**Kick-off: hot-swap mains supply for our data-centre switch**

The switch needs a plug-in AC power supply. Two sit side by side and share the load, so a technician can change either one from the aisle while the switch runs. We expect 60,000 a year.

**Electrical**
- Input: 100 to 240 V, 50/60 Hz, with 10 % tolerance, through an IEC 60320 C14 inlet at the front.
- Output: 750 W at 12 V, plus 2 A of 12 V standby. Ripple at most 50 mV peak to peak.
- Full output for 10 ms after the mains fails.
- IEC 62368-1, IEC 61000-3-2 and CISPR 32.

**The bay (fixed)**
- Inside 87 mm wide and 40.4 mm high. The case is 196.5 mm long and 86.4 mm wide.
- Socket at the rear: slot 81.5 mm wide, 2 x 32 contacts at 2.54 mm, for a 1.6 mm card that reaches 8.5 mm beyond the case, its underside 5 mm above the bay floor.
- Left wall, seen from the front: two slots 2 mm wide, at heights 12.7 and 26.1 mm, running from 5 to 15 mm behind the module's front face. The module locks here.
- A key at the rear, 4.5 mm deep, from 11 to 18.5 mm off the left wall and from 35 mm up to the roof.

**Handling**
- No tools. One thumb releases it with at most 25 N, and only once the cord is out. Cord plugs are 20 to 22 mm thick across the module.
- It survives a 150 N pull, locked or free.
- Nothing stands more than 40 mm out of the front. Mass at most 1.1 kg.

**Cooling**
- Air at up to 40 °C enters at the front and leaves at the rear, at most 25 K warmer at full load on 100 V. It runs for years without a break.

This is a middle-priced product in a market that compares prices. We have board assembly, final assembly and test in house, and regular suppliers for castings, sheet metal, mouldings, machined and turned parts, extrusions, wire, film, magnetics and cables.

**Design reasoning**

## What the bay and the technician ask

Three loads size the mechanics: 150 N on the handle with the module free, the same pull with it locked, and the thumb on the release. Heat sizes the rest. I allow 85 W of loss at 100 V. Air 25 K warmer carries that off at 85 / (1.2 x 1005 x 0.025) = 2.8 l/s.

Below, x runs from the rear of the case to the front, y from the left wall and z up from the bay floor, in mm.

## Four choices that set the layout

| Question | Chosen | Alternative | Why it loses |
|---|---|---|---|
| Fan in a 40.4 bay | 40 mm fan standing through floor and roof | 38 mm fan under a closed skin | Bore 36 instead of 38 round a 21 hub: 15 % less swept area |
| Energy for 10 ms | Boost stage, 470 µF at 400 V | Capacitor straight after the bridge | 8 J between 141 and 100 V needs 1,600 µF, still rated for 240 V mains, and the input current fails the harmonic limits |
| Lock | Hardened leaf riveted inside the wall | Tongue cut from the 0.8 cover | 7 mm at the thumb strains it to 3 x 200,000 x 0.8 x 7 / (2 x 69.5²) = 350 MPa; soft galvanised sheet takes a set |
| Handle | Loop on the fan's diagonal holes | Loop on two holes side by side | 32 - 4.5 = 27.5 inside, against 40.8: one finger instead of two |

The fan stands at the front right, with inlet and lamp to its left. The body is 38.5 high, so an earthing spring fits under the bay roof. Its crest stands free at 40.7 and the roof presses it down 0.3. A ramp in the cover leads the roof over the fan.

## Mains in front, 12 V behind

One board runs from the card edge to just behind the fan. Mains parts stand in front of x = 53.5 and 12 V parts behind it. The two transformers bridge this line with lead rows 25 and 15 apart, which leaves room for an 8 mm gap without copper. A resonant half bridge feeds the main transformer. A small flyback makes the standby. An ORing switch keeps the shared 12 V from flowing back into a dead module. The control circuits of the mains side stand upright on a 44 x 28 card.

The bulk capacitor gives ½ x 470 µF x (400² - 330²) = 12 J, or 15 ms at 800 W drawn. It lies down, because a 50 mm can won't stand in the 30 mm above the board.

Bridge, boost transistor and boost diode share a sink with about 180 cm² of surface. At 90 V they lose 28 W, and at 35 W/m²K that is about 44 K over the air. The fan blows straight along its fins.

The boost sink ends 1.5 below the steel of the label recess, too little for mains through bare air. So film lines the roof, and more film wraps the board below and at both sides.

## A latch that the cord itself blocks

The leaf is 1.0 thick and 15 wide, and springs 69.5 from its front rivet to the middle of the pad. Two teeth stand 2 proud. Their ramps ride over the bay's edge and their square front faces hold.

- **Stroke:** 20 N gives 20 x 69.5³ / (3 x 200,000 x 1.25) = 9.0 mm, less 1.8 for a 1.5° preload, so about 7 mm. The teeth then lie about 0.4 inside the wall's face, and the panel's notch stops the leaf.
- **Stress:** at the 3.6 rivet hole in the 18 wide root, 20 x 69.5 / (14.4 / 6) = 580 MPa. That calls for hardened strip.
- **Cord:** the pad's inner face lies at y = 6.9 and a 22 mm plug starts at 8. Even a 20 mm plug allows only 2.1 mm of stroke, which leaves the teeth more than 1 mm proud, against 0.6 of side play in the bay.

## Pulling 150 N through a fan

The handle's two M3 x 35 screws come from behind, through fan frame, panel, guard and washers, and bite 6.5 into the rod. The frame thus backs the 1 mm panel.

- **Rod, 4.5 thick:** taken as a simple beam, 150 x 45.3 / 4 / 8.9 = 190 MPa, under the 210 of soft 304.
- **Panel:** a pull at the far leg sends 150 x 74.7 / 83.6 = 134 N to the far edge, 4.9 beyond the fan: 134 x 4.9 / 5.45 = 120 MPa, under the 140 that even softer DX52D guarantees.
- **Case screws:** if one of the four took everything, 150 / 5.03 = 30 MPa.
- **Locked:** with both teeth sharing the pull, the rivets see 150 / 6 = 25 MPa. The leaf, 9.2 wide beside the teeth, sees at most 150 x 3.3 / 1.53 + 16 = 340 MPa, under a third of the yield at 48 HRC, and this moment turns the teeth outward, into engagement.

## Pieces, materials and processes

At 60,000 a year, dies and moulds pay for themselves.

| Piece | Material | Process and what it asks |
|---|---|---|
| Base, front panel | DX51D galvanised, 1.0 | Progressive die; bend radius one thickness, the panel's threads in drawn collars |
| Cover | DX51D galvanised, 0.8 | The same, with collars in its lip; the latch wall is overbent 1.5° to press on the base's kerb |
| Latch | 420 stainless, 1.0 | Progressive die while soft, radii 1.5, then hardened to 48 HRC |
| Earthing spring | 301 strip, 0.05 | Progressive die, bow formed over a mandrel |
| Handle rod | 304 wire, 4.5 | CNC bending, ends drilled and tapped; straight legs for the drill |
| Grip, thumb pad | PC-ABS V0 | Moulded over rod and latch; a parting plane through each |
| Liner, roof liner, edge strips | PC V0 film, 0.4 | Steel-rule die; the liners folded warm |
| Two heat sinks | 6063-T6 | Extruded and sawn; one section each, gaps of 1.7 |
| Main board, control card | FR-4, 1.6 | Etched, reflowed, wave soldered |

Thicker sheet is ruled out by mass. At 1.5 mm, cover and base would gain (25,000 x 0.7 + 23,700 x 0.5) x 7.85 / 10⁶ = 0.23 kg, and the module would pass 1.1 kg.

Bought: fan with guard, filtered C14 inlet, lamp, semiconductors, magnetics, capacitor, relay and fasteners. The fan moves 24 CFM (11.3 l/s) in free air, four times the flow needed, which leaves pressure for the crowded case.

## Building it from the floor up

1. Press standoffs and earth stud into the base, then lay in the liner.
2. Screw the semiconductors to their sinks, solder the board, stick on the edge strips and screw the board down.
3. Build guard, inlet, lamp, fan and handle onto the panel, and screw the panel to the base.
4. With the top open, bolt down the earth lug and plug in mains, fan and lamp.
5. Rivet the latch to the cover, and add earthing spring and roof liner.
6. Lower the cover, slide it sideways onto the dimple and drive its screws.

## Check against the brief

| Target | Verdict |
|---|---|
| Bay, socket, slots, key | Met: 196.5 x 86.4, 40.0 over the fan; card 81.3 wide, 8.5 out; teeth 12.7 and 26.1 up, 5.3 to 14.5 behind the front; key notch 5 deep |
| 750 W, standby 2 A | To be tested from 90 to 264 V; the standby is laid out for 2.5 A |
| Ripple 50 mV | To be tested; estimate 25 mV |
| Hold-up 10 ms | Missed in service: a capacitor 20 % low gives 12 ms new, but 9.6 once aged by another 20 %, and less in the ripple's valley; it must be larger |
| Release 25 N, no tools | Met by calculation, about 20 N; to be tested |
| Locked while the cord is in | Met for plugs of 20 to 22 mm |
| Pull 150 N | Met by calculation, free and locked |
| 40 mm out of the front | Met: handle 32.6, pad 32.0 |
| Mass 1.1 kg | To be weighed; estimate 0.94 kg |
| Air 25 K warmer | To be tested; 20 K needs 3.5 l/s |
| Safety, harmonics, radio noise | To be tested |
| Middle price | Not costed |
| Shared load, live swap | Not shown; the sharing control is to be worked out, and both tested |
| Years without a break | Not shown; fan and capacitor life in 40 °C air to be worked out |

Weak spots still open:
- The teeth clear the bay by only 0.4 mm at full stroke, so the latch's forming must be held closely.
- The earthing spring has 0.3 mm of squeeze at the nominal bay height; the switch's designers must give its tolerance, and the bow must rise to suit.
- The handle screws clamp through the fan's plastic frame, which may creep. Locking patches stop them turning, but the clamping force left must be worked out.
- The optocouplers narrow the isolation gap to 7.5 mm between their pads; the creepage needed at their working voltage must be settled first.
- The standby diodes run hot, an estimated 110 to 120 °C at the junction; if their rating and life don't allow it, they need more copper.
- The firmware of both processors is still to be written.

design.py (build123d, millimetres) builds the pieces and their assembly, and ends with product, the parts list, where each made piece names the folder of its shop programs. Its other words: bodies: what moves as one, the first standing still; joins: how the copies of a body hold; joints: a tree, each at 0 in the pose drawn; flexible: thin and springy; stops: copies that meet at the end of a range; cables: drawn only; order: each copy with the way it comes from, and how far; show: about six seconds of the product at work; set: formed after fitting; part_of: the larger machine; limbs: a latch, tab or flap that bends as part of its piece; yearly: how many are made in a year; spec: the ratings, loads, sizes and flows of such a product; turn: leaves its place by turning; tools: tool points with their payload. Part 1 of 2:

FILE: design.py
"""Hot-swap 750 W AC power supply for a network switch. x runs from the card edge to the handle, y from the latch wall to the far wall."""
from math import cos, radians, sqrt, tan

from build123d import *


# Case
LENGTH, WIDTH, HEIGHT = 196.5, 86.4, 38.5
T = 0.8  # cover; the case's bends have an inside radius of one thickness
BASE_T, PANEL_T = 1.0, 1.0  # for the clinched standoffs and the handle
RELIEF = 1.0
FRONT, ROOF, FAR = LENGTH - PANEL_T, HEIGHT - T, WIDTH - BASE_T  # inner faces of panel, top and far wall
WINDOWS = [(38, 55.5, 26, HEIGHT + 2), (106.8, 117.4, 17, 34.4), (106.2, 117.8, 36.4, HEIGHT + 2)]  # x from, to, z from, to
FOOT_NOTCHES, NOTCH_LENGTH = (10, 93.5, 168), 14.5
FLOOR_TAB = (183.8, 190.5)
KEY_NOTCH = (5, 10.5, 19, 34.5)  # depth, y from, to, lowest z: passes the key of the right bay
LABEL_AT, LABEL, LABEL_DEPTH = (76, 42), (135, 72), 0.3
DIMPLE_AT, DIMPLE_TOP, DIMPLE_HOLE = (6.2, 20.8), 1.2, 3
RAMP_X, RAMP_WIDTH = 163.8, 34
VENT, VENT_PITCH, VENT_COUNT, VENT_Z, GRILLE_TAB = 4.6, 5.6, (14, 5), 21.8, 8
LIP_FOOT, KERB, EAR, FLANGE = 27.5, 7, (10.5, 25), 12  # overlaps inside the case
WALL_PRELOAD = 1.5  # degrees that the latch wall is bent further than it sits, so that its foot presses on the kerb

# Case screws, M3 with undercut countersunk heads 0.6 high, tightened to 0.5 N m in drawn collars
M3, COLLAR, SINK_D, SINK_HOLE = 3, 1.0, 5.6, 4.4
WALL_SCREW, TOP_SCREW = (173.8, 31.3), (190.3, 31)
FLOOR_SCREW, EAR_SCREW = (189.3, 20), (189.3, HEIGHT / 2)
LIP_SCREWS = [(x, 31.5) for x in (12, 72, 158)]

# Fan 40 x 28, holes on a 32 square
FAN, FAN_DEPTH, FAN_PITCH, FAN_BORE, FAN_HUB, FAN_Y, FAN_Z, FAN_GAP = 40, 28, 32, 38, 21, 60, 20, 0.4
FAN_X = FRONT - FAN_DEPTH
FAN_NEAR, FAN_FAR = FAN_Y - FAN / 2 - FAN_GAP, FAN_Y + FAN / 2 + FAN_GAP
HANDLE_HOLES = [(FAN_Y + s * FAN_PITCH / 2, FAN_Z - s * FAN_PITCH / 2) for s in (-1, 1)]
FAN_HOLES = [(FAN_Y + s * FAN_PITCH / 2, FAN_Z + s * FAN_PITCH / 2) for s in (-1, 1)]
FAN_HOLE, FAN_SCREW, FAN_SCREW_LENGTH, GUARD_WIRE, INTAKE, INTAKE_FLATS = 3.4, 4, 12, 1.6, 36, 34
FAN_POCKET, FAN_POCKET_DEPTH = 6, 2.6  # counterbores in its outlet face

# Inlet, IEC 60320 C14
INLET_AT, INLET_FACE, INLET_HOLE, INLET_DEPTH, INLET_TAB = (19, HEIGHT / 2), (22.5, 30.5), (19.8, 27.4), 26, 5
INLET_PINS = {"live": (-2, 7, 12), "neutral": (-2, -7, 12), "earth": (2, 0, 15)}  # across, up, length; seen from outside with earth on top, live is on the left
LAMP_AT, LAMP_HOLE, LAMP_DEPTH = (35, 26), 6, 9  # the plug of its leads passes the hole
STUD_AT, STUD_D, LUG_T, LUG_REACH = (178, 34.4), 4, 0.8, 8

# Latch
LATCH_Z, LEAF_T, LEAF_BEND, LEAF_WIDTH = 19.4, 1.0, 1.5, 15
LEAF_REAR, ROOT_WIDTH, ROOT_X = 128, 18, 154
RIVETS, RIVET_D, RIVET_HOLE, RIVET_HEAD = [(133.7, 19.3), (148.7, 16.4)], 3.5, 3.6, 4.4
TOOTH_X, TOOTH_PITCH, TOOTH_HEIGHT, TOOTH_LAND, TOOTH_LEAD = (182, 191.2), 13.4, 2, 4, 2
SLOT_PITCH, SLOT_WIDTH = 12.6, 2.5
JOGGLE_X, JOGGLE, PAD_Y, TONGUE_WIDTH = 204.4, 70, 4.9, 14  # the pad clears a mains plug 24 thick
LATCH_SWING, LATCH_PRELOAD = 4.8, 1.5  # degrees; at its stop, under 20 N, the bowed leaf has drawn the teeth in by 2.4
PAD_X, PAD, PIPS, PIP_PITCH = 218.2, (20.5, 16.8, 4), (10, 8), 1.8
LEAF_STOP = T + LEAF_T + (LENGTH - ROOT_X) * tan(radians(LATCH_SWING))

# Handle: a steel loop across the fan, from corner to corner, under a moulded grip
ROD_D, HANDLE_REACH, HANDLE_BEND, HANDLE_SPAN = 4.5, 27, 15, FAN_PITCH * sqrt(2)
ROD_TAP, ROD_DRILL, WASHER_T, HANDLE_SCREW = 7.5, 9.5, 0.5, 35  # its screws pass through the fan, whose frame backs the panel
GRIP_START, GRIP_OUT, GRIP_IN, GRIP_WIDTH, CUFF, GRIP_WINDOW = 0.4, 3.5, 1.4, 8, 3.2, 2

# Earthing spring; pressed flat, its bow is strained by t / 2 r = 0.7 %
SPRING_AT, SPRING_T, SPRING_WIDTH, SPRING_BRIDGE, SPRING_SLOT = (157, 23.5), 0.05, 11.5, 7.6, (1.8, 13)
SPRING_SLOPE, SPRING_BOW, SPRING_FOOT, SPRING_TOE = 57, 3.5, 2.8, 0.7
SPRING_BEND, SPRING_LIP, SPRING_PRELOAD = 0.2, 0.55, 8  # the clip under the bridge; degrees that it is shut further than it sits

# Main board; its card edge has 32 places a side at 2.54, for the bay's own socket with a slot of 81.5
BOARD_T, BOARD_Z, BOARD_WIDTH, CARD_EDGE, BOARD_FRONT = 1.6, 5, 81.3, 8.5, 165
BOARD_TOP, BOARD_NEAR, BOARD_FAR = BOARD_Z + BOARD_T, (WIDTH - BOARD_WIDTH) / 2, (WIDTH + BOARD_WIDTH) / 2
STANDOFFS, STANDOFF_D, BOARD_HOLE = [(x, y) for x in (10, 71.5, 161) for y in (7.5, 80)], 4.2, 3.2

# Insulating film
LINER_T, LINER_NEAR, LINER_FAR, LINER_X = 0.4, 2.3, 84.2, (3.5, 165.5)
ROOF_LINER_X, ROOF_LINER_Y, LEAD_EXIT = (33, 166.5), (3.5, 82), 36
STRIP_X, STRIP_WIDTH, STRIP_PLAY = -0.6, 4, 0.2  # where the board leaves the case
REAR_LIP, GRILLE_FOOT = BOARD_Z - LINER_T - STRIP_PLAY, BOARD_TOP + LINER_T + STRIP_PLAY

# Heat sinks: extrusions with their screws in a wider gap between the fins
SINK_Y, SINK_LIFT, SINK_WEB, FIN, FIN_PITCH, FINS_BELOW, SCREW_GAP = 38, 2.5, 4.5, 1, 2.7, 5, 3.2
SINK_SCREW_Z, SINK_PIN, KNURL, SINK_PIN_DEPTH, SINK_PIN_END = (FINS_BELOW - 1) * FIN_PITCH + FIN + SCREW_GAP / 2, 2, 0.2, 6, 3
BOOST_SINK, BRIDGE_SINK = (102, 61, ("D1", "Q1", "D2"), 10, 16.5), (76, 24, ("Q2", "Q3"), 8, 8.5)  # x, length, what it carries, fins, width
SINK_PINS = [(x + u, SINK_Y + SINK_WEB / 2) for x, length, *_ in (BOOST_SINK, BRIDGE_SINK) for u in (SINK_PIN_END, length - SINK_PIN_END)]

# Large parts on the main board: place, and leads (x, y, diameter) in the order of their numbers
BARRIER_X, LEAD_PLAY, LEAD_TAIL, PITCH, LEAD_ROW, TO220_TAB, BRIDGE_T = 53.5, 0.3, 1.4, 2.54, -2.9, 2.6, 3.6
FET_LEADS = [(-PITCH, LEAD_ROW, 0.9), (0, -6.7, 0.9), (PITCH, LEAD_ROW, 0.9)]
CARD_PINS = "FB OFF TELL TANK VS PG VCC GD1 GD2 RELAY HOT G1 LINE NEG"
PARTS = {
    "L1": ((132.8, 18.5), [(5, -6.5, 1), (-5, -6.5, 1), (-5, 6.5, 1), (5, 6.5, 1)]),
    "K1": ((109.2, 21), [(3.8, -9, 1), (3.8, 1.2, 1), (3.8, 8.8, 1), (-3.8, -9, 1)]),
    "D1": ((147, SINK_Y), [(x, LEAD_ROW, 1.1) for x in (-12.5, -2.5, 5, 12.5)]),
    "L2": ((86, 65), [(9.5, 9.5, 1.3), (9.5, -9.5, 1.3)]),
    "Q1": ((124, SINK_Y), FET_LEADS),
    "D2": ((108, SINK_Y), FET_LEADS[::2]),
    "C5": ((104.2, 71), [(0, -5, 1.2), (0, 5, 1.2)]),
    "Q2": ((82, SINK_Y), FET_LEADS),
    "Q3": ((94, SINK_Y), FET_LEADS),
    "T1": ((BARRIER_X, 62), [(12.5, -7, 1.1), (12.5, -14, 1.1), *[(-12.5, y + v, 1.9) for y in (-12, 0, 12) for v in (0, -3.6, 3.6)]]),
    "T2": ((BARRIER_X, 18), [(7.5, 2, 0.8), (7.5, 6.5, 0.8), (7.5, -6, 0.8), (7.5, -2.5, 0.8), (-7.5, -4, 0.8), (-7.5, 4, 0.8)]),
    "L3": ((31.3, 24.3), [(0, 3.5, 3), (0, -3.5, 3)]),
    "J5": ((99, 9.1), [((k - 6.5) * PITCH, 0, 0.7) for k in range(14)]),
}
MAINS_PLUG, FAN_PLUG, LAMP_PLUG = (162.3, 25.6, -7.92, 10), (16.5, 80.8, 2, 6), (17.5, 74.9, 1.5, 4.5)  # JST VH, PH and ZH: first pin, pitch, height
MAINS_HOLE = 1.7
CARD, CARD_SETBACK, CARD_LIFT, CARD_ROW = (44, 28), 2.5, 1, 3.5  # upright control card


def near(y):
    """Plane at y that faces the latch side; it is drawn on in x and z."""
    return Plane.XZ.offset(-y)


def bent(plane, depth, points, t, radii=None):
    """Sheet of thickness t, depth long, whose middle runs through points on plane; radii are those inside the bends."""
    points = [Vector(p) for p in points]
    ways = [(b - a).normalized() for a, b in zip(points, points[1:])]
    stations = [(points[0], ways[0])]
    for corner, before, after, r in zip(points[1:], ways, ways[1:], radii or [t] * len(points)):
        half, r = radians(before.get_angle(after)) / 2, r + t / 2
        crown = corner + (after - before).normalized() * r * (1 / cos(half) - 1)
        stations += [(corner - before * r * tan(half), before), (crown, (before + after).normalized()), (corner + after * r * tan(half), after)]
    stations.append((points[-1], ways[-1]))
    left, right = ([p + Vector(-way.Y, way.X) * side for p, way in stations] for side in (t / 2, -t / 2))
    with BuildPart() as sheet:
        with BuildSketch(plane):
            with BuildLine():
                for face in (left, right):
                    for k in range(0, len(face), 3):
                        Line(face[k], face[k + 1])
                    for k in range(1, len(face) - 1, 3):
                        ThreePointArc(*face[k:k + 3])
                Line(left[0], right[0])
                Line(left[-1], right[-1])
            make_face()
        extrude(amount=depth, dir=plane.z_dir)
    return sheet.part


def block(x0, x1, y0, y1, z0, z1):
    return Solid.make_box(x1 - x0, y1 - y0, z1 - z0, Plane((x0, y0, z0)))


def patch(u0, u1, v0, v1, radius):
    """A rounded rectangle between limits, for the sketch at hand."""
    with Locations(((u0 + u1) / 2, (v0 + v1) / 2)):
        RectangleRounded(u1 - u0, v1 - v0, radius)


def countersinks(face, spots, t, d=SINK_D, hole=SINK_HOLE):
    with Locations(face), Locations(*spots):
        CounterSinkHole(hole / 2, d / 2, t, 90)


def collars(face, spots, t):
    """Drawn and tapped collars that stand on face."""
    with Locations(face), Locations(*spots):
        Cylinder((M3 + t) / 2, COLLAR, align=ON)
        Hole(M3 / 2, COLLAR)


def leads(ref, top):
    for x, y, d in PARTS[ref][1]:
        with Locations((x, y, -BOARD_T - LEAD_TAIL)):
            Cylinder(d / 2, BOARD_T + LEAD_TAIL + top, align=ON)


ON, UNDER = (Align.CENTER, Align.CENTER, Align.MIN), (Align.CENTER, Align.CENTER, Align.MAX)
CUT = Mode.SUBTRACT


def make_cover():
    """Top, latch wall, rear grille, and a lip that is screwed to the far wall."""
    top, fan_rear, corner = HEIGHT - T / 2, FAN_X - FAN_GAP, 2 * T + RELIEF
    with BuildPart() as cover:
        add(bent(Plane.YZ, LENGTH, [(T / 2, 0), (T / 2, top), (FAR - T / 2, top), (FAR - T / 2, LIP_FOOT)], T))
        fillet(cover.edges().filter_by(Axis.Y).group_by(Axis.Z)[0].sort_by(Axis.X)[-1], 1.5)
        add(block(0, corner, 2 * T, WIDTH, 0, HEIGHT), mode=CUT)
        add(bent(near(corner), corner + 2 * T - FAR, [(corner, top), (T / 2, top), (T / 2, GRILLE_FOOT)], T))
        add(block(0, T, T + 0.3, WIDTH, GRILLE_FOOT, GRILLE_FOOT + GRILLE_TAB))
        # Fan cut-out, with a ramp that leads the bay's roof over the fan
        add(block(fan_rear, LENGTH, FAN_NEAR, WIDTH, 0, HEIGHT), mode=CUT)
        add(block(RAMP_X - 1.5, LENGTH, FAN_Y - RAMP_WIDTH / 2 - RELIEF, FAN_Y + RAMP_WIDTH / 2 + RELIEF, 0, HEIGHT), mode=CUT)
        add(bent(near(FAN_Y + RAMP_WIDTH / 2), RAMP_WIDTH, [(RAMP_X - 1.5, top), (RAMP_X, top), (fan_rear - 0.2, FAN_Z + FAN / 2 - T / 2)], T))
        # Latch wall
        with BuildSketch(near(0)):
            for window in WINDOWS:
                patch(*window, 1)
            for z in (LATCH_Z - SLOT_PITCH / 2, LATCH_Z + SLOT_PITCH / 2):
                patch(TOOTH_X[0] - 0.5, TOOTH_X[1] + 0.5, z - SLOT_WIDTH / 2, z + SLOT_WIDTH / 2, 0.4)
            for x in FOOT_NOTCHES:
                patch(x - NOTCH_LENGTH / 2, x + NOTCH_LENGTH / 2, -1, T, 0.4)
            patch(FLOOR_TAB[0] - 0.2, FLOOR_TAB[1] + 0.2, -1, BASE_T + 0.2, 0.4)
            with Locations(DIMPLE_AT):
                Circle(DIMPLE_HOLE / 2)
        extrude(amount=-2.5 * T, mode=CUT)
        countersinks(near(0), [WALL_SCREW], T)
        countersinks(near(0), RIVETS, T, RIVET_HEAD, RIVET_HOLE)
        # Top: label recess, slots of the earthing spring
        for z, mode in ((ROOF, Mode.ADD), (HEIGHT, CUT)):
            with BuildSketch(Plane.XY.offset(z)), Locations(LABEL_AT):
                RectangleRounded(LABEL[0] + 2 * LABEL_DEPTH, LABEL[1] + 2 * LABEL_DEPTH, 2 + LABEL_DEPTH)
            extrude(amount=LABEL_DEPTH, dir=(0, 0, -1), taper=45, mode=mode)
        with BuildSketch(Plane.XY.offset(ROOF)), Locations(SPRING_AT), GridLocations(SPRING_BRIDGE + SPRING_SLOT[0], 0, 2, 1):
            RectangleRounded(*SPRING_SLOT, 0.4)
        extrude(amount=T, mode=CUT)
        countersinks(Plane.XY.offset(HEIGHT), [TOP_SCREW], T)
        collars(near(FAR - T), LIP_SCREWS, T)
        # Key notch and vents
        depth, y0, y1, low = KEY_NOTCH
        add(block(0, depth, y0, y1, low, HEIGHT), mode=CUT)
        with BuildSketch(Plane.YZ):
            grid = [Vector(WIDTH / 2, VENT_Z) + spot.position for spot in GridLocations(VENT_PITCH, VENT_PITCH, *VENT_COUNT).local_locations]
            with Locations([p for p in grid if p.Y + VENT < low or not y0 - VENT < p.X < y1 + VENT]):
                RectangleRounded(VENT, VENT, 0.6)
        extrude(amount=T, mode=CUT)
    return cover.part


def make_base():
    """Floor and far wall, with a kerb and a dimpled ear behind the latch wall."""
    t, kerb_end, shelf = BASE_T, FLOOR_TAB[0] - 3, (FAN_X + 0.5, FRONT - 0.1)
    with BuildPart() as base:
        add(bent(Plane.YZ, LENGTH, [(T + t / 2, EAR[1]), (T + t / 2, t / 2), (WIDTH - t / 2, t / 2), (WIDTH - t / 2, HEIGHT - 2 * t)], t))
        add(block(EAR[0], LENGTH, 0, T + t, KERB, HEIGHT), mode=CUT)
        fillet(base.edges().filter_by(Axis.Y).filter_by_position(Axis.Z, KERB, EAR[1]).filter_by_position(Axis.X, EAR[0], EAR[0]), 1.5)
        add(bent(Plane.YZ.offset(shelf[0]), shelf[1] - shelf[0], [(WIDTH - t / 2, LIP_FOOT), (WIDTH - t / 2, HEIGHT - t / 2), (FAN_FAR, HEIGHT - t / 2)], t))
        # The floor runs out flat at the front, with a tab in the latch wall
        add(block(kerb_end, LENGTH, 0, T + 3 * t, 0, HEIGHT), mode=CUT)
        add(block(kerb_end + RELIEF, LENGTH - 3, T, T + 3 * t, 0, t))
        add(block(*FLOOR_TAB, 0, T, 0, t))
        add(block(FAN_X - FAN_GAP, LENGTH, FAN_NEAR, FAN_FAR, 0, t), mode=CUT)
        # Rear lip under the card edge
        add(block(0, 3 * t, 0, FAR - t, 0, HEIGHT), mode=CUT)
        add(bent(near(FAR - t - RELIEF), FAR - 3 * t - RELIEF - T, [(3 * t, t / 2), (t / 2, t / 2), (t / 2, REAR_LIP)], t))
        # The grille's two tabs bear on the ear and in a notch of the far wall
        add(block(T, 3 * t, T, T + t, KERB, EAR[1]))
        add(block(0, T, FAR, WIDTH, GRILLE_FOOT - 0.3, GRILLE_FOOT + GRILLE_TAB + 0.3), mode=CUT)
        for y, mode in ((T, Mode.ADD), (T + t, CUT)):
            with Locations(near(y)), Locations(DIMPLE_AT):
                Cone(DIMPLE_TOP / 2 + T, DIMPLE_TOP / 2, T, align=ON, mode=mode)
        with Locations(*STANDOFFS):
            Hole(STANDOFF_D / 2, t)
        with Locations(STUD_AT):
            Hole(STUD_D / 2, t)
        countersinks(-Plane.XY, [(FLOOR_SCREW[0], -FLOOR_SCREW[1])], t)
        countersinks(-near(WIDTH), [(x, -z) for x, z in (*LIP_SCREWS, EAR_SCREW)], t)
    return base.part


def make_front_panel():
    """Carries fan, handle, inlet and lamp; the edge of its notch stops the latch."""
    t = PANEL_T
    x, back, side, low, high = LENGTH - t / 2, LENGTH - FLANGE, T + 2 * t, BASE_T + 2 * t, ROOF - 2 * t
    notch, span = (LATCH_Z - LEAF_WIDTH / 2 - 0.6, LATCH_Z + LEAF_WIDTH / 2 + 0.6), (side + 1.5, FAN_NEAR - 1.5)
    with BuildPart() as panel:
        with BuildSketch(Plane.YZ.offset(FRONT)):
            with Locations((side, low)):
                Rectangle(FAN_Y - side, high - low, align=Align.MIN)
            with Locations((FAN_Y, BASE_T)):
                Rectangle(FAR - 2 * t - FAN_Y, ROOF - BASE_T, align=Align.MIN)
            with Locations((FAN_Y, FAN_Z)):
                RectangleRounded(FAN, FAN, 1.5)
        extrude(amount=t)
        add(bent(near(span[1]), span[1] - span[0], [(back, ROOF - t / 2), (x, ROOF - t / 2), (x, BASE_T + t / 2), (back, BASE_T + t / 2)], t))
        add(bent(Plane.XY.offset(low), high - low, [(x, FAN_FAR), (x, FAR - t / 2), (back, FAR - t / 2)], t))
        for z0, z1, end in ((low + 0.5, notch[0], back), (notch[1], high - 0.5, WALL_SCREW[0] - 4.5)):
            add(bent(Plane.XY.offset(z0), z1 - z0, [(x, LEAF_STOP), (x, T + t / 2), (end, T + t / 2)], t))
        with BuildSketch(Plane.YZ.offset(FRONT)):
            with Locations((FAN_Y, FAN_Z)):
                Circle(INTAKE / 2)
                Rectangle(INTAKE_FLATS, INTAKE_FLATS, mode=Mode.INTERSECT)
            with Locations(INLET_AT):  # cut-out of a snap-in C14
                RectangleRounded(*INLET_HOLE, 1)
            with Locations(LAMP_AT):
                Circle(LAMP_HOLE / 2)
            with Locations(*FAN_HOLES):
                Circle(FAN_SCREW / 2 + 0.2)
            with Locations(*HANDLE_HOLES):
                Circle(FAN_HOLE / 2)
            patch(0, LEAF_STOP, *notch, 0.5)
            for z in (low - 0.5, high + 0.5):
                patch(span[1], FAN_Y - FAN / 2, z - 1.5, z + 1.5, 0.5)
        extrude(amount=t, mode=CUT)
        collars(-Plane.XY.offset(ROOF - t), [(TOP_SCREW[0], -TOP_SCREW[1])], t)
        collars(Plane.XY.offset(BASE_T + t), [FLOOR_SCREW], t)
        collars(-near(T + t), [(WALL_SCREW[0], -WALL_SCREW[1])], t)
        collars(near(FAR - t), [EAR_SCREW], t)
    return panel.part

def make_latch():
    """Leaf spring with two ramped teeth; z = 0 is its middle."""
    y, tip, (x0, x1) = T + LEAF_T / 2, PAD_X + PAD[0] / 2 - 1.5, TOOTH_X
    bend_y, bend_z = T - LEAF_BEND, (TOOTH_PITCH - LEAF_T) / 2 - LEAF_BEND
    step = JOGGLE_X + (PAD_Y - y) / tan(radians(JOGGLE))
    with BuildPart() as latch:
        add(bent(Plane.XY.offset(-ROOT_WIDTH / 2), ROOT_WIDTH, [(LEAF_REAR, y), (JOGGLE_X, y), (step, PAD_Y), (tip, PAD_Y)], LEAF_T, [LEAF_BEND] * 2))
        with BuildSketch(near(0)):
            patch(LEAF_REAR, ROOT_X, -ROOT_WIDTH / 2, ROOT_WIDTH / 2, 1.5)
            patch(LEAF_REAR, PAD_X - PAD[0] / 2 + 2, -LEAF_WIDTH / 2, LEAF_WIDTH / 2, 0.5)
            patch(LEAF_REAR, tip, -TONGUE_WIDTH / 2, TONGUE_WIDTH / 2, 0.8)
            with Locations([(x, z - LATCH_Z) for x, z in RIVETS]):
                Circle(RIVET_HOLE / 2, mode=CUT)
            with Locations((PAD_X, 0)), GridLocations(7, 0, 2, 1):  # key the pad
                Circle(0.8, mode=CUT)
            with Locations(((x0 + x1) / 2, 0)), GridLocations(0, 2 * bend_z + 5.8 * LEAF_T, 1, 2):
                RectangleRounded(x1 - x0 + 2.6 * LEAF_T, 6 * LEAF_T, 0.5, mode=CUT)
        extrude(amount=-2 * PAD_Y, mode=Mode.INTERSECT)
        add(bent(Plane.YZ.offset(x0), x1 - x0, [(-TOOTH_HEIGHT, -TOOTH_PITCH / 2), (y, -TOOTH_PITCH / 2), (y, TOOTH_PITCH / 2), (-TOOTH_HEIGHT, TOOTH_PITCH / 2)], LEAF_T, [LEAF_BEND] * 2))
        # Each ramp starts inside the wall, half way round its bend
        for s in (-1, 1):
            for x, lean in ((x0, 3), (x0 + TOOTH_LEAD, 0)):
                with BuildSketch(Plane.YZ.offset(x)), Locations((bend_y, s * bend_z)):
                    Polygon(*[(0, 0), (lean, 3 * s), (-3, 3 * s), (-3, 0)][::s], align=None)
            loft(ruled=True, mode=CUT)
        with BuildSketch():
            Polygon((x0 + TOOTH_LEAD, bend_y), (x0 + TOOTH_LEAD, -TOOTH_HEIGHT), (x1 - TOOTH_LAND, -TOOTH_HEIGHT), align=None)
        extrude(amount=LEAF_WIDTH, both=True, mode=CUT)
    return latch.part


PAD_ON_LATCH = Location((PAD_X, PAD_Y, 0), (90, 0, 0))


def pad_blank():
    """The thumb pad before the latch takes its room; its face looks along +z."""
    with BuildPart() as pad:
        with BuildSketch() as outline:
            Rectangle(*PAD[:2])
            fillet(outline.vertices().group_by(Axis.X)[-1], 1.5)
            fillet(outline.vertices().group_by(Axis.X)[0], 0.6)
        extrude(amount=PAD[2] / 2, taper=2)
        fillet(pad.edges().group_by(Axis.Z)[-1], 0.4)
        mirror(about=Plane.XY)
        with Locations((0, 0, PAD[2] / 2)), GridLocations(PIP_PITCH, PIP_PITCH, *PIPS):
            Cone(0.35, 0.15, 0.2, align=ON)
    return pad.part


def make_thumb_pad():
    with BuildPart() as pad:
        add(pad_blank())
        add(PAD_ON_LATCH.inverse() * make_latch(), mode=CUT)
    return pad.part


def handle_line(start):
    with BuildLine() as line:
        FilletPolyline((start, -HANDLE_SPAN / 2), (HANDLE_REACH, -HANDLE_SPAN / 2), (HANDLE_REACH, HANDLE_SPAN / 2), (start, HANDLE_SPAN / 2), radius=HANDLE_BEND)
    return line.wire()


def rod_blank():
    with BuildPart() as rod:
        with BuildSketch(Plane.YZ), Locations((-HANDLE_SPAN / 2, 0)):
            Circle(ROD_D / 2)
        sweep(path=handle_line(0))
    return rod.part


def make_handle_rod():
    with BuildPart() as rod:
        add(rod_blank())
        with Locations(Plane.YZ), GridLocations(HANDLE_SPAN, 0, 2, 1):
            Cylinder(M3 / 2, ROD_TAP, align=ON, mode=CUT)
            Cylinder(1.25, ROD_DRILL, align=ON, mode=CUT)
    return rod.part


def grip_blank():
    """The grip before the rod takes its room; the mould holds the rod along the loop's inside and at two windows."""
    with BuildPart() as grip:
        with BuildSketch(Plane.YZ.offset(GRIP_START + CUFF)), Locations((-HANDLE_SPAN / 2, 0)):
            with Locations((GRIP_WIDTH / 2 - GRIP_OUT, 0)):
                Circle(GRIP_WIDTH / 2)
            Polygon((-GRIP_WIDTH, -GRIP_WIDTH), (GRIP_IN - 0.5, -GRIP_WIDTH), (GRIP_IN, 0), (GRIP_IN - 0.5, GRIP_WIDTH), (-GRIP_WIDTH, GRIP_WIDTH), align=None, mode=Mode.INTERSECT)
        sweep(path=handle_line(GRIP_START + CUFF))
        with Locations(Plane.YZ.offset(GRIP_START)), GridLocations(HANDLE_SPAN, 0, 2, 1):
            Cylinder(GRIP_WIDTH / 2 + 0.3, CUFF, align=ON)
        with Locations((GRIP_START + CUFF + GRIP_WINDOW / 2, 0)), GridLocations(0, HANDLE_SPAN + 2 * GRIP_OUT + 1, 1, 2):
            Box(GRIP_WINDOW, 5, GRIP_WIDTH, mode=CUT)
    return grip.part


def make_handle_grip():
    with BuildPart() as grip:
        add(grip_blank())
        add(rod_blank(), mode=CUT)
    return grip.part


def make_earthing_spring():
    """Three bowed fingers whose foot slides on the bridge between two slots of the top. Their root passes under the bridge, and its lip snaps up in the front slot."""
    t, slope = SPRING_T, tan(radians(SPRING_SLOPE))
    side, under = SPRING_BRIDGE / 2 + SPRING_BEND + t / 2, -T - t / 2
    root = Vector(-side, t / 2 / cos(radians(SPRING_SLOPE)) - (side - SPRING_BRIDGE / 2) * slope)
    foot = Vector(SPRING_FOOT, t / 2)
    run = (foot.X - root.X + (foot.Y - root.Y) / slope) / 2
    line = [(side, under + SPRING_LIP), (side, under), (-side, under), root, root + (run, run * slope), foot, foot + (SPRING_TOE, 0)]
    with BuildPart() as spring:
        add(bent(near(SPRING_WIDTH / 2), SPRING_WIDTH, line, t, [SPRING_BEND] * 3 + [SPRING_BOW, SPRING_BEND]))
        with Locations((0, 0, 0.4)), GridLocations(0, SPRING_WIDTH / 3, 1, 2):
            Box(SPRING_BRIDGE, 0.5, 3, align=ON, mode=CUT)
    return spring.part


def make_liner():
    """Insulating film under and beside the board. The fan's and the lamp's leads lie behind its far wall, away from the mains, and come in over the 12 V side."""
    floor, (rear, front) = BASE_T + LINER_T / 2, LINER_X
    with BuildPart() as liner:
        add(bent(Plane.YZ.offset(rear), front - rear, [(LINER_NEAR, ROOF - 1.5), (LINER_NEAR, floor), (LINER_FAR, floor), (LINER_FAR, LIP_FOOT - 1)], LINER_T, [0.8, 0.8]))
        add(block(ROOT_X + 2, LENGTH, 0, LEAF_STOP, KERB + 3, HEIGHT), mode=CUT)
        add(block(0, LEAD_EXIT, BOARD_FAR, WIDTH, KERB + 1, HEIGHT), mode=CUT)
        with Locations([(x, y, floor) for x, y in STANDOFFS]):
            Hole(STANDOFF_D / 2 + 0.3, LINER_T)
    return liner.part


def make_roof_liner():
    """Self-adhesive film in the cover: it lies over the sinks and magnetics, and is stuck all round the windows of the latch wall, which it closes."""
    wall, top, (rear, front) = T + LINER_T / 2, ROOF - LABEL_DEPTH - LINER_T / 2, ROOF_LINER_X
    with BuildPart() as liner:
        add(bent(Plane.YZ.offset(rear), front - rear, [(wall, KERB + 3), (wall, top), (ROOF_LINER_Y[1], top)], LINER_T, [0.8]))
        add(block(LEAF_REAR - 2, LENGTH, 0, ROOF_LINER_Y[0], 0, HEIGHT), mode=CUT)
    return liner.part


def make_edge_strip():
    """Self-adhesive film on each face of the board, between its 12 V copper and the edges of the rear lip and the grille."""
    with BuildPart() as strip:
        with BuildSketch():
            patch(STRIP_X, STRIP_X + STRIP_WIDTH, BOARD_NEAR, BOARD_FAR, 0.5)
        extrude(amount=LINER_T)
    return strip.part


def make_main_board():
    with BuildPart() as board:
        with BuildSketch():
            patch(-CARD_EDGE, BOARD_FRONT, BOARD_NEAR, BOARD_FAR, 0.5)
            with Locations(*STANDOFFS):
                Circle(BOARD_HOLE / 2, mode=CUT)
            with Locations(*SINK_PINS):
                Circle((SINK_PIN + LEAD_PLAY) / 2, mode=CUT)
            with Locations(MAINS_PLUG[:2], (MAINS_PLUG[0] + MAINS_PLUG[2], MAINS_PLUG[1])):
                Circle(MAINS_HOLE / 2, mode=CUT)
            for (x, y), pins in PARTS.values():
                for u, v, d in pins:
                    with Locations((x + u, y + v)):
                        Circle((d + LEAD_PLAY) / 2, mode=CUT)
        extrude(amount=BOARD_T)
    return board.part


def make_control_card():
    """The origin lies in the middle of its row of pins."""
    with BuildPart() as card:
        with BuildSketch():
            patch(-CARD[0] / 2, CARD[0] / 2, -CARD_ROW, CARD[1] - CARD_ROW, 0.5)
            for u, _, d in PARTS["J5"][1]:
                with Locations((u, 0)):
                    Circle((d + LEAD_PLAY) / 2, mode=CUT)
        extrude(amount=BOARD_T)
    return card.part


def make_heat_sink(x, length, carried, fins, width):
    levels = [k * FIN_PITCH + (k >= FINS_BELOW) * (SCREW_GAP + FIN - FIN_PITCH) for k in range(fins)]
    with BuildPart() as sink:
        with BuildSketch(Plane.YZ) as section:
            Rectangle(SINK_WEB, levels[-1] + FIN, align=Align.MIN)
            with Locations([(0, z) for z in levels]):
                Rectangle(width, FIN, align=Align.MIN)
            fillet(section.vertices().filter_by_position(Axis.X, SINK_WEB, width), 0.4)
        extrude(amount=length)
        with Locations(near(0)), Locations([(PARTS[ref][0][0] - x, SINK_SCREW_Z) for ref in carried]):
            Hole(M3 / 2, SINK_WEB)
        with Locations((length / 2, SINK_WEB / 2)), GridLocations(length - 2 * SINK_PIN_END, 0, 2, 1):
            Cylinder(SINK_PIN / 2, SINK_PIN_DEPTH, align=ON, mode=CUT)
    return sink.part


def make_boost_sink():
    return make_heat_sink(*BOOST_SINK)


def make_half_bridge_sink():
    return make_heat_sink(*BRIDGE_SINK)


# Bought parts


def make_fan_frame():
    """The origin lies on the intake face, and the frame runs to -z."""
    with BuildPart() as frame:
        with BuildSketch():
            RectangleRounded(FAN, FAN, 3)
            Circle(FAN_BORE / 2, mode=CUT)
            with GridLocations(FAN_PITCH, FAN_PITCH, 2, 2):
                Circle(FAN_HOLE / 2, mode=CUT)
        extrude(amount=-FAN_DEPTH)
        for z, length in ((-5.8, 3), (-FAN_DEPTH / 2, 7.5), (5.8 - FAN_DEPTH, 3)):
            with PolarLocations(FAN / 2, 4), Locations((0, -10.7, z), (0, 10.7, z)):
                Box(4, 5.5, length, mode=CUT)
        with Locations((0, 0, -FAN_DEPTH)):
            with GridLocations(FAN_PITCH, FAN_PITCH, 2, 2):
                Cylinder(FAN_POCKET / 2, FAN_POCKET_DEPTH, align=ON, mode=CUT)
            Cylinder(FAN_HUB / 2, 8, align=ON)
            Cylinder(1.5, FAN_DEPTH - 6, align=ON)
            with PolarLocations((FAN_HUB + FAN_BORE) / 4, 4, 45):
                Box((FAN_BORE - FAN_HUB) / 2 + 1, 1.2, 6, align=ON)
    return frame.part


def make_fan_rotor():
    with BuildPart() as rotor:
        with Locations((0, 0, -10.5)):
            with PolarLocations(FAN_BORE / 3, 5):
                Box(FAN_BORE / 2, 1, 17, rotation=(40, 0, 0))
            Cylinder(FAN_BORE / 2 - 0.5, 18, mode=Mode.INTERSECT)
            Cylinder(FAN_HUB / 2, 18)
        with Locations((0, 0, -5.5)):
            Cylinder(1.55, FAN_DEPTH, align=UNDER, mode=CUT)
    return rotor.part


def make_fan_guard():
    corner = HANDLE_SPAN / 2
    with BuildPart() as guard:
        with PolarLocations(corner, 4, 45):
            Cylinder(FAN_SCREW / 2 + GUARD_WIRE, GUARD_WIRE, align=ON)
        fillet(guard.edges().filter_by(GeomType.CIRCLE), 0.6)
        with Locations((0, 0, GUARD_WIRE / 2)), PolarLocations(corner / 2 + 1.5, 4, 45):
            Cylinder(0.6, corner - 7, rotation=(0, 90, 0))
        with PolarLocations(corner, 4, 45):
            Hole(FAN_SCREW / 2 + 0.1, GUARD_WIRE)
        with Locations((0, 0, GUARD_WIRE + 0.1)):
            for r in (6, 11.5, 17):
                Torus(r, 0.6)
    return guard.part


def make_inlet():
    """The origin lies on the panel's outer face. Recess and pins to IEC 60320 C14."""
    floor = -14.5
    with BuildPart() as inlet:
        with BuildSketch():
            RectangleRounded(*INLET_FACE, 1.5)
        extrude(amount=3.5)
        chamfer(inlet.edges().group_by(Axis.Z)[-1], 0.3)
        with BuildSketch():
            RectangleRounded(INLET_HOLE[0] - 0.1, INLET_HOLE[1] - 0.1, 1.2)
        extrude(amount=-INLET_DEPTH)
        with BuildSketch(Plane.YZ):  # snap catches
            for s in (-1, 1):
                Polygon(*[(s * (INLET_HOLE[1] / 2 + y), z) for y, z in ((-0.1, -PANEL_T), (0.5, -PANEL_T), (-0.1, -6))][::-s], align=None)
        extrude(amount=3, both=True)
        with BuildSketch(Plane.XY.offset(floor)) as recess:
            Rectangle(16.3, 24.25)
            chamfer(recess.vertices().group_by(Axis.X)[-1], 4.5)
        extrude(amount=3.5 - floor, mode=CUT)
        for x, y, length in INLET_PINS.values():
            with Locations((x, y, floor)):
                Box(4, 2, length, align=ON)
            with Locations((x, y, -INLET_DEPTH)):
                Box(4.8, 0.8, INLET_TAB, align=UNDER)
    return inlet.part


def make_lamp():
    r = LAMP_HOLE / 2 - 0.03
    with BuildPart() as lamp:
        with BuildSketch(Plane.XZ):
            Polygon((0, -LAMP_DEPTH), (r - 0.2, -LAMP_DEPTH), (r - 0.2, -4), (r + 0.4, -PANEL_T), (r, -PANEL_T), (r, 0), (r + 0.6, 0), (r + 0.6, 0.8), (0, 0.8), align=None)
        revolve(axis=Axis.Z)
        with Locations((0, 0, 0.8)):
            Sphere(1.5)
    return lamp.part


def make_screw(length, head, height, d=M3, sunk=False):
    """Cross-recessed screw; a pan head stands on z = 0, a countersunk head hangs under it."""
    with BuildPart() as screw:
        Cylinder(d / 2, length, align=UNDER)
        chamfer(screw.edges().sort_by(Axis.Z)[0], 0.35)
        if sunk:
            Cone(head / 2 - height, head / 2, height, align=UNDER)
        else:
            Cylinder(head / 2, height, align=ON)
            fillet(screw.edges().sort_by(Axis.Z)[-1], height / 2)
        top = 0 if sunk else height
        for plane in (Plane.XZ, Plane.YZ):
            with BuildSketch(plane):
                Polygon((-1.4, top), (-0.4, top - 1.5), (0.4, top - 1.5), (1.4, top), align=None)
            extrude(amount=0.3, both=True, mode=CUT)
    return screw.part


def make_tube(outside, bore, length):
    with BuildPart() as tube:
        Cylinder(outside / 2, length, align=ON)
        Hole(bore / 2)
    return tube.part


def make_pin(d, length):
    with BuildPart() as pin:
        Cylinder(d / 2, length, align=ON)
    return pin.part


def make_nut():
    with BuildPart() as nut:
        with BuildSketch():
            RegularPolygon(3.5, 6, major_radius=False)
            Circle(STUD_D / 2, mode=CUT)
        extrude(amount=3.2)
    return nut.part


def make_lug():
    """Ring terminal whose barrel is bent upright."""
    with BuildPart() as lug:
        with BuildSketch():
            Circle(4)
            Rectangle(LUG_REACH, 3.4, align=(Align.MAX, Align.CENTER))
            Circle(2.15, mode=CUT)
        extrude(amount=LUG_T)
        with Locations((-LUG_REACH, 0, 0)):
            Cylinder(1.5, 8, align=ON)
    return lug.part


def make_rivet():
    r, bore, head, grip = RIVET_D / 2, RIVET_D / 2 - 0.3, RIVET_HEAD / 2, T + LEAF_T
    with BuildPart() as rivet:
        with BuildSketch(Plane.XZ):
            Polygon((bore, -grip - 0.3), (head, -grip - 0.3), (head, -grip), (r, -grip), (r, r - head), (head, 0), (bore + 0.3, 0), (bore, -0.3), align=None)
        revolve(axis=Axis.Z)
    return rivet.part


def make_sink_pin():
    with BuildPart() as pin:
        Cylinder(SINK_PIN / 2, BOARD_T + LEAD_TAIL, align=UNDER)
        Cylinder(1.7, SINK_LIFT, align=ON)
        Cylinder((SINK_PIN + KNURL) / 2, SINK_LIFT + SINK_PIN_DEPTH - 1, align=ON)
    return pin.part


def make_to220(ref):
    """Fully insulated TO-220; its back lies at y = 0."""
    hole = SINK_LIFT + SINK_SCREW_Z
    with BuildPart() as part:
        add(block(-5.1, 5.1, -TO220_TAB, 0, hole - 12.6, hole + 3.3))
        add(block(-5.1, 5.1, -4.6, 0, hole - 12.6, hole - 3.4))
        with Locations(near(0)), Locations((0, hole)):
            Hole(1.6)
        leads(ref, hole - 12)
        if len(PARTS[ref][1]) == 3:  # the drain lead is cranked out for creepage
            add(block(-0.5, 0.5, FET_LEADS[1][1] - 0.5, -4, hole - 12.4, hole - 11.8))
    return part.part


def make_bridge():
    hole = SINK_LIFT + SINK_SCREW_Z
    with BuildPart() as bridge:
        add(block(-15, 15, -BRIDGE_T, 0, hole - 11, hole + 9))
        chamfer(bridge.edges().filter_by(Axis.Y).group_by(Axis.Z)[-1].sort_by(Axis.X)[0], 3)
        with Locations(near(0)), Locations((0, hole)):
            Hole(1.7)
        leads("D1", hole - 10)
    return bridge.part


def make_relay():
    with BuildPart() as relay:
        Box(10.3, 20.3, 15.8, align=ON)
        leads("K1", 1)
    return relay.part


def make_choke(ref, foot, d, width, upright):
    """A wound toroid, upright or flat on its base."""
    with BuildPart() as choke:
        with Locations(Location((0, 0, (d if upright else width) / 2 + 1), (0, 90 * upright, 0))):
            Cylinder(d / 2, width)
            Hole(d / 6)
        fillet(choke.edges().filter_by(GeomType.CIRCLE), d / 8)
        Box(*foot, 2.5, align=ON)
        leads(ref, 1)
    return choke.part


def make_output_choke():
    """A copper staple through a ferrite bead."""
    with BuildPart() as choke:
        with BuildSketch():
            SlotOverall(13.8, 6.8, rotation=90)
        extrude(amount=12)
        leads("L3", 1)
    return choke.part


def make_transformer(ref, length, width, height):
    """Ferrite core round an upright winding, on a pin base."""
    with BuildPart() as transformer:
        Box(length, width, 2, align=ON)
        with Locations((0, 0, 2 + height / 2)):
            Box(0.7 * length, width, height)
            Box(length, 0.78 * width, 0.62 * height, mode=CUT)
            Cylinder(0.38 * width, 0.62 * height)
        leads(ref, 1)
    return transformer.part


def make_bulk_capacitor():
    d, length, neck = 25, 50, 2
    with BuildPart() as capacitor:
        with Locations((neck + length / 2, 0, d / 2)):
            Cylinder(d / 2, length, rotation=(0, 90, 0))
        fillet(capacitor.edges().filter_by(GeomType.CIRCLE), 1)
        leads("C5", d / 2)
        for _, y, _ in PARTS["C5"][1]:
            add(block(-0.7, neck, y - 0.7, y + 0.7, d / 2 - 0.5, d / 2 + 0.5))
    return capacitor.part


def make_header():
    row, pins = CARD_LIFT + CARD_ROW, PARTS["J5"][1]
    with BuildPart() as header:
        with Locations((0, (1 - CARD_SETBACK) / 2, row)):
            Box(len(pins) * PITCH, CARD_SETBACK + 1, PITCH)
        leads("J5", row)
        with Locations(near(0)), Locations([(u, row) for u, _, _ in pins]):
            Cylinder(pins[0][2] / 2, CARD_SETBACK + BOARD_T + 1, align=ON)
    return header.part


def on_board(ref):
    return Location((*PARTS[ref][0], BOARD_TOP))


def on_front(y, z, out=0):
    return Location(Plane.YZ.offset(LENGTH + out)) * Location((y, z))


def facing(at, way):
    return Location(Plane(at, z_dir=way))


if __name__ == "__main__":
    handle = Location((LENGTH + GUARD_WIRE + WASHER_T, FAN_Y, FAN_Z), (-45, 0, 0))
    latch = Location((0, 0, LATCH_Z))
    case_screw, handle_screw = make_screw(4, SINK_D - 0.1, 0.6, sunk=True), make_screw(HANDLE_SCREW, 5.6, 2.4)
    board_screw, clamp_screw, fan_screw = make_screw(5, 5.6, 2.4), make_screw(8, 5.6, 2.4), make_screw(FAN_SCREW_LENGTH, 7, 2.5, FAN_SCREW)
    standoff, rivet, sink_pin, transistor = make_tube(STANDOFF_D, M3, BOARD_Z), make_rivet(), make_sink_pin(), make_to220("Q1")
    case_spots = [
        ((WALL_SCREW[0], 0.05, WALL_SCREW[1]), (0, -1, 0)), ((*TOP_SCREW, HEIGHT - 0.05), (0, 0, 1)), ((*FLOOR_SCREW, 0.05), (0, 0, -1)),
        *[((x, WIDTH - 0.05, z), (0, 1, 0)) for x, z in (EAR_SCREW, *LIP_SCREWS)]]
    clamp_spots = [(PARTS[ref][0][0], SINK_Y - (BRIDGE_T if ref == "D1" else TO220_TAB), BOARD_TOP + SINK_LIFT + SINK_SCREW_Z) for ref in BOOST_SINK[2] + BRIDGE_SINK[2]]
    assembly = Compound(children=[
        Location() * make_base(),  # Base-1
        Location() * make_cover(),  # Cover-1

        Location() * make_front_panel(),  # Front panel-1
        latch * make_latch(),  # Latch-1
        latch * PAD_ON_LATCH * make_thumb_pad(),  # Thumb pad-1
        *[facing((x, 0, z), (0, -1, 0)) * rivet for x, z in RIVETS],  # Rivet
        Location((*SPRING_AT, HEIGHT)) * make_earthing_spring(),  # Earthing spring-1
        handle * make_handle_rod(),  # Handle rod-1
        handle * make_handle_grip(),  # Handle grip-1
        *[on_front(y, z, GUARD_WIRE) * make_tube(7, 3.2, WASHER_T) for y, z in HANDLE_HOLES],  # Handle washer
        *[facing((FAN_X + FAN_POCKET_DEPTH, y, z), (-1, 0, 0)) * handle_screw for y, z in HANDLE_HOLES],  # Handle screw
        on_front(FAN_Y, FAN_Z, -PANEL_T) * make_fan_frame(),  # Fan frame-1
        on_front(FAN_Y, FAN_Z, -PANEL_T) * make_fan_rotor(),  # Fan rotor-1
        on_front(FAN_Y, FAN_Z) * make_fan_guard(),  # Fan guard-1
        *[on_front(y, z, GUARD_WIRE) * fan_screw for y, z in FAN_HOLES],  # Fan screw
        on_front(*INLET_AT) * make_inlet(),  # Inlet-1
        on_front(*LAMP_AT) * make_lamp(),  # Status lamp-1
        *[facing(at, way) * case_screw for at, way in case_spots],  # Case screw
        Location(STUD_AT) * make_pin(STUD_D, 8),  # Earth stud-1
        Location((*STUD_AT, BASE_T)) * make_tube(8, 4.3, LUG_T),  # Toothed washer-1
        Location((*STUD_AT, BASE_T + LUG_T)) * make_lug(),  # Earth lug-1
        Location((*STUD_AT, BASE_T + 2 * LUG_T)) * make_nut(),  # Earth nut-1
        *[Location(at) * standoff for at in STANDOFFS],  # Standoff
        Location() * make_liner(),  # Liner-1
        Location() * make_roof_liner(),  # Roof liner-1
        Location((0, 0, BOARD_Z)) * make_main_board(),  # Main board-1
        *[Location((0, 0, z)) * make_edge_strip() for z in (BOARD_Z - LINER_T, BOARD_TOP)],  # Edge strip
        *[Location((*at, BOARD_TOP)) * board_screw for at in STANDOFFS],  # Board screw
        on_board("J5") * make_header(),  # Pin header-1
        on_board("J5") * Location((0, -CARD_SETBACK - BOARD_T, CARD_LIFT + CARD_ROW), (90, 180, 0)) * make_control_card(),  # Control card-1
        Location((BOOST_SINK[0], SINK_Y, BOARD_TOP + SINK_LIFT)) * make_boost_sink(),  # Boost sink-1
        Location((BRIDGE_SINK[0], SINK_Y, BOARD_TOP + SINK_LIFT)) * make_half_bridge_sink(),  # Half-bridge sink-1
        *[Location((*at, BOARD_TOP)) * sink_pin for at in SINK_PINS],  # Sink pin
        on_board("D1") * make_bridge(),  # Bridge rectifier-1
        *[on_board(ref) * transistor for ref in ("Q1", "Q2", "Q3")],  # Power transistor
        on_board("D2") * make_to220("D2"),  # Boost diode-1
        *[facing(at, (0, -1, 0)) * clamp_screw for at in clamp_spots],  # Sink screw
        on_board("L1") * make_choke("L1", (14, 20), 22, 13, upright=True),  # Filter choke-1
        on_board("K1") * make_relay(),  # Inrush relay-1
        on_board("L2") * make_choke("L2", (23, 23), 33, 25, upright=False),  # Boost choke-1
        on_board("C5") * make_bulk_capacitor(),  # Bulk capacitor-1
        on_board("T1") * make_transformer("T1", 30, 35, 23),  # Main transformer-1
        on_board("T2") * make_transformer("T2", 18, 17, 16),  # Standby transformer-1
        on_board("L3") * make_output_choke(),  # Output choke-1
    ])

UP, DOWN, OUT, IN, NEAR, AWAY = [0, 0, 1], [0, 0, -1], [1, 0, 0], [-1, 0, 0], [0, -1, 0], [0, 1, 0]
FAN_NAME = "fan 40 x 28 12 V 8 W 24 CFM 450 Pa, ball bearings, PWM and tacho"
SOLDERED = ["Pin header-1", "Filter choke-1", "Inrush relay-1", "Boost choke-1", "Bulk capacitor-1", "Main transformer-1", "Standby transformer-1", "Output choke-1"]
ON_SINKS = ["Bridge rectifier-1", "Power transistor-1", "Boost diode-1", "Power transistor-2", "Power transistor-3"]
SUPPORTS = range(1, len(STANDOFFS) + 1)


def copies(name, *numbers):
    return [f"{name}-{n}" for n in numbers]


def put(names, way, travel):
    return {"put": names if isinstance(names, list) else [names], "from": way, "travel": travel}


def thread(length, d=M3, pitch=0.5):
    return [{"male": True, "d": d, "pitch": pitch, "from": [0, 0, -0.6], "to": [0, 0, -length]}]


def wire(d, colour, *through):
    return {"d": d, "finish": f"{colour} plastic", "through": [["case", list(at), way] for at, way in through]}


def tab(pin):
    return LENGTH - INLET_DEPTH - INLET_TAB, INLET_AT[0] + INLET_PINS[pin][0], INLET_AT[1] + INLET_PINS[pin][1]


def pole(plug, pin):
    x, y, pitch, height = plug
    return x + pin * pitch, y, BOARD_TOP + height


def behind_liner(plug, pin, z):
    """The run of a lead between the liner and the far wall, and on to its plug."""
    y = (LINER_FAR + LINER_T / 2 + FAR) / 2
    return ((LINER_X[1] - 1, y, z), IN), ((LEAD_EXIT, y, z), IN), (pole(plug, pin), DOWN)


def sink_group(name, pins, parts, screws):
    return {"group": name, "steps": [put(f"{name}-1", UP, 30), put(copies("Sink pin", *pins), DOWN, 10), put(parts, NEAR, 15), put(copies("Sink screw", *screws), NEAR, 12)]}


product = {
    "name": "Hot-swap 750 W AC power supply",
    "yearly": 60000,
    "part_of": "network switch",
    "pieces": {
        "Base": {"folder": "base", "material": "galvanised steel DX51D", "finish": "zinc steel"},
        "Cover": {"folder": "cover", "material": "galvanised steel DX51D", "finish": "zinc steel"},
        "Front panel": {"folder": "front_panel", "material": "galvanised steel DX51D", "finish": "zinc steel"},
        "Latch": {"folder": "latch", "material": "stainless steel 420", "finish": "stainless steel"},
        "Thumb pad": {"folder": "thumb_pad", "material": "PC-ABS V0", "finish": "black plastic"},
        "Earthing spring": {"folder": "earthing_spring", "material": "stainless spring steel 301", "finish": "stainless steel", "flexible": True},
        "Handle rod": {"folder": "handle_rod", "material": "stainless steel 304", "finish": "stainless steel"},
        "Handle grip": {"folder": "handle_grip", "material": "PC-ABS V0", "finish": "#2e3052 plastic"},
        "Liner": {"folder": "liner", "material": "PC V0", "finish": "#3c3c3c plastic", "flexible": True},
        "Roof liner": {"folder": "roof_liner", "material": "PC V0", "finish": "#3c3c3c plastic", "flexible": True},
        "Edge strip": {"folder": "edge_strip", "material": "PC V0", "finish": "#3c3c3c plastic"},
        "Main board": {"folder": "main_board", "material": "FR4", "finish": "green plastic"},
        "Control card": {"folder": "control_card", "material": "FR4", "finish": "green plastic"},
        "Boost sink": {"folder": "boost_sink", "material": "aluminium 6063-T6", "finish": "aluminium"},
        "Half-bridge sink": {"folder": "half_bridge_sink", "material": "aluminium 6063-T6", "finish": "aluminium"},
        "Fan frame": {"bought": FAN_NAME, "material": "PBT-GF30 V0", "finish": "#383838 plastic", "grams": 35},
        "Fan rotor": {"bought": FAN_NAME, "material": "PBT-GF30 V0", "finish": "black plastic", "grams": 14},
        "Fan guard": {"bought": "wire finger guard for a 40 mm fan", "material": "steel", "finish": "chrome", "grams": 4},
        "Inlet": {"bought": "IEC 60320 C14 snap-in inlet 250 V 10 A with mains filter and bleed resistor, soldered and sleeved leads, JST VH plug", "material": "PA6 V0", "finish": "black plastic", "grams": 35},
        "Status lamp": {"bought": "snap-in LED indicator 3 mm, green, 2 V 5 mA, with leads and JST ZH plug", "material": "PA6", "finish": "green plastic", "grams": 1},
        # Losses are those at 230 V. At 90 V they are 15, 9 and 4 W, and the boost sink's 180 cm2 run 45 K over air of 5 m/s; its thermistor stops the supply at 105 C
        "Bridge rectifier": {"bought": "bridge rectifier GBJ 800 V 25 A, 1 K/W, 6 W loss", "material": "epoxy", "finish": "black plastic", "grams": 7},
        "Power transistor": {"bought": "MOSFET TO-220F 600 V 0.06 ohm, 3 W loss", "material": "epoxy", "finish": "black plastic", "grams": 2},
        "Boost diode": {"bought": "SiC diode TO-220F 650 V 6 A, 3 W loss", "material": "epoxy", "finish": "black plastic", "grams": 2},
        "Filter choke": {"bought": "common-mode choke 2 x 4 mH 10 A", "material": "ferrite", "finish": "copper", "grams": 20},
        "Inrush relay": {"bought": "power relay 10 A 250 V, coil 12 V 0.2 W", "material": "PBT-GF30 V0", "finish": "black plastic", "grams": 7},
        "Boost choke": {"bought": "powder toroid choke 600 uH (270 uH at its 14.5 A peak) 10 A, high-flux core 27 x 18, 70 turns of 1.3", "material": "ferrite", "finish": "copper", "grams": 105},
        "Bulk capacitor": {"bought": "electrolytic capacitor 470 uF 450 V 105 C, 25 x 50", "material": "aluminium", "finish": "#4a2c24 plastic", "grams": 40},
        "Main transformer": {"bought": "LLC transformer PQI35/23, 16:1:1, 30 uH leakage, 120 uH magnetising, foil secondaries 63 A", "material": "ferrite", "finish": "#d8b830 plastic", "grams": 85},
        "Standby transformer": {"bought": "flyback transformer ATQ17, 12 V 2.5 A with bias winding", "material": "ferrite", "finish": "#d8b830 plastic", "grams": 14},
        "Output choke": {"bought": "ferrite bead choke 120 nH 80 A, 0.1 milliohm, copper staple 3", "material": "ferrite", "finish": "#383838 plastic", "grams": 6},
        "Pin header": {"bought": "right-angle pin header 1 x 14, 2.54", "material": "brass", "finish": "black plastic", "grams": 1},
        "Sink pin": {"bought": "knurled solder pin 2 x 10.5 with collar, tinned", "material": "brass", "finish": "tin"},
        "Rivet": {"bought": "countersunk tubular rivet 3.5 x 0.3 x 3", "material": "steel", "finish": "zinc steel", "set": True},
        "Case screw": {"bought": "countersunk screw M3x4, undercut head, cross recess, locking patch", "material": "steel", "finish": "zinc steel", "threads": thread(4)},
        "Handle screw": {"bought": "pan head screw M3x35, cross recess, locking patch", "material": "steel", "finish": "zinc steel", "threads": thread(HANDLE_SCREW)},
        "Handle washer": {"bought": "ISO7089 M3"},
        "Fan screw": {"bought": "thread-forming screw for plastics 4 x 12, pan head 7, cross recess", "material": "steel", "finish": "zinc steel", "threads": thread(FAN_SCREW_LENGTH, FAN_SCREW, -1.8)},
        # Board and sink screws are driven with thread-locker, and the sinks take thermal paste; neither is drawn
        "Board screw": {"bought": "ISO7045 M3x5"},
        "Sink screw": {"bought": "ISO7045 M3x8"},
        "Standoff": {"bought": "STANDOFF M3x5"},
        "Earth stud": {"bought": "STUD M4x8"},
        "Earth nut": {"bought": "ISO4032 M4"},
        "Toothed washer": {"bought": "toothed lock washer DIN 6798 A 4.3", "material": "steel", "finish": "zinc steel"},
        "Earth lug": {"bought": "crimp ring terminal M4, bent 90 degrees, 1.5 mm2", "material": "copper", "finish": "tin"},
    },
    "bodies": {"case": [], "rotor": ["Fan rotor-1"]},
    "joins": [
        *[[name, "Base-1", "press"] for name in copies("Standoff", *SUPPORTS) + ["Earth stud-1"]],  # clinched; their heads are not drawn
        *[[name, "Latch-1", "stake"] for name in copies("Rivet", 1, 2)],
        ["Thumb pad-1", "Latch-1", "overmould"], ["Handle grip-1", "Handle rod-1", "overmould"],
        ["Earthing spring-1", "Cover-1", "snap"], ["Inlet-1", "Front panel-1", "snap"], ["Status lamp-1", "Front panel-1", "snap"],
        *[[name, "Boost sink-1", "press"] for name in copies("Sink pin", 1, 2)],
        *[[name, "Half-bridge sink-1", "press"] for name in copies("Sink pin", 3, 4)],
        *[[name, "Main board-1", "solder"] for name in SOLDERED + ON_SINKS + copies("Sink pin", 1, 2, 3, 4)],
        ["Pin header-1", "Control card-1", "solder"],
        ["Roof liner-1", "Cover-1", "glue"], *[[name, "Main board-1", "glue"] for name in copies("Edge strip", 1, 2)],
        ["Boost choke-1", "Main board-1", "glue"], ["Bulk capacitor-1", "Main board-1", "glue"],  # beads of silicone beside them, not drawn
    ],
    "joints": [{"name": "fan", "type": "hinge", "on": "case", "moves": "rotor", "at": [FRONT, FAN_Y, FAN_Z], "axis": OUT}],
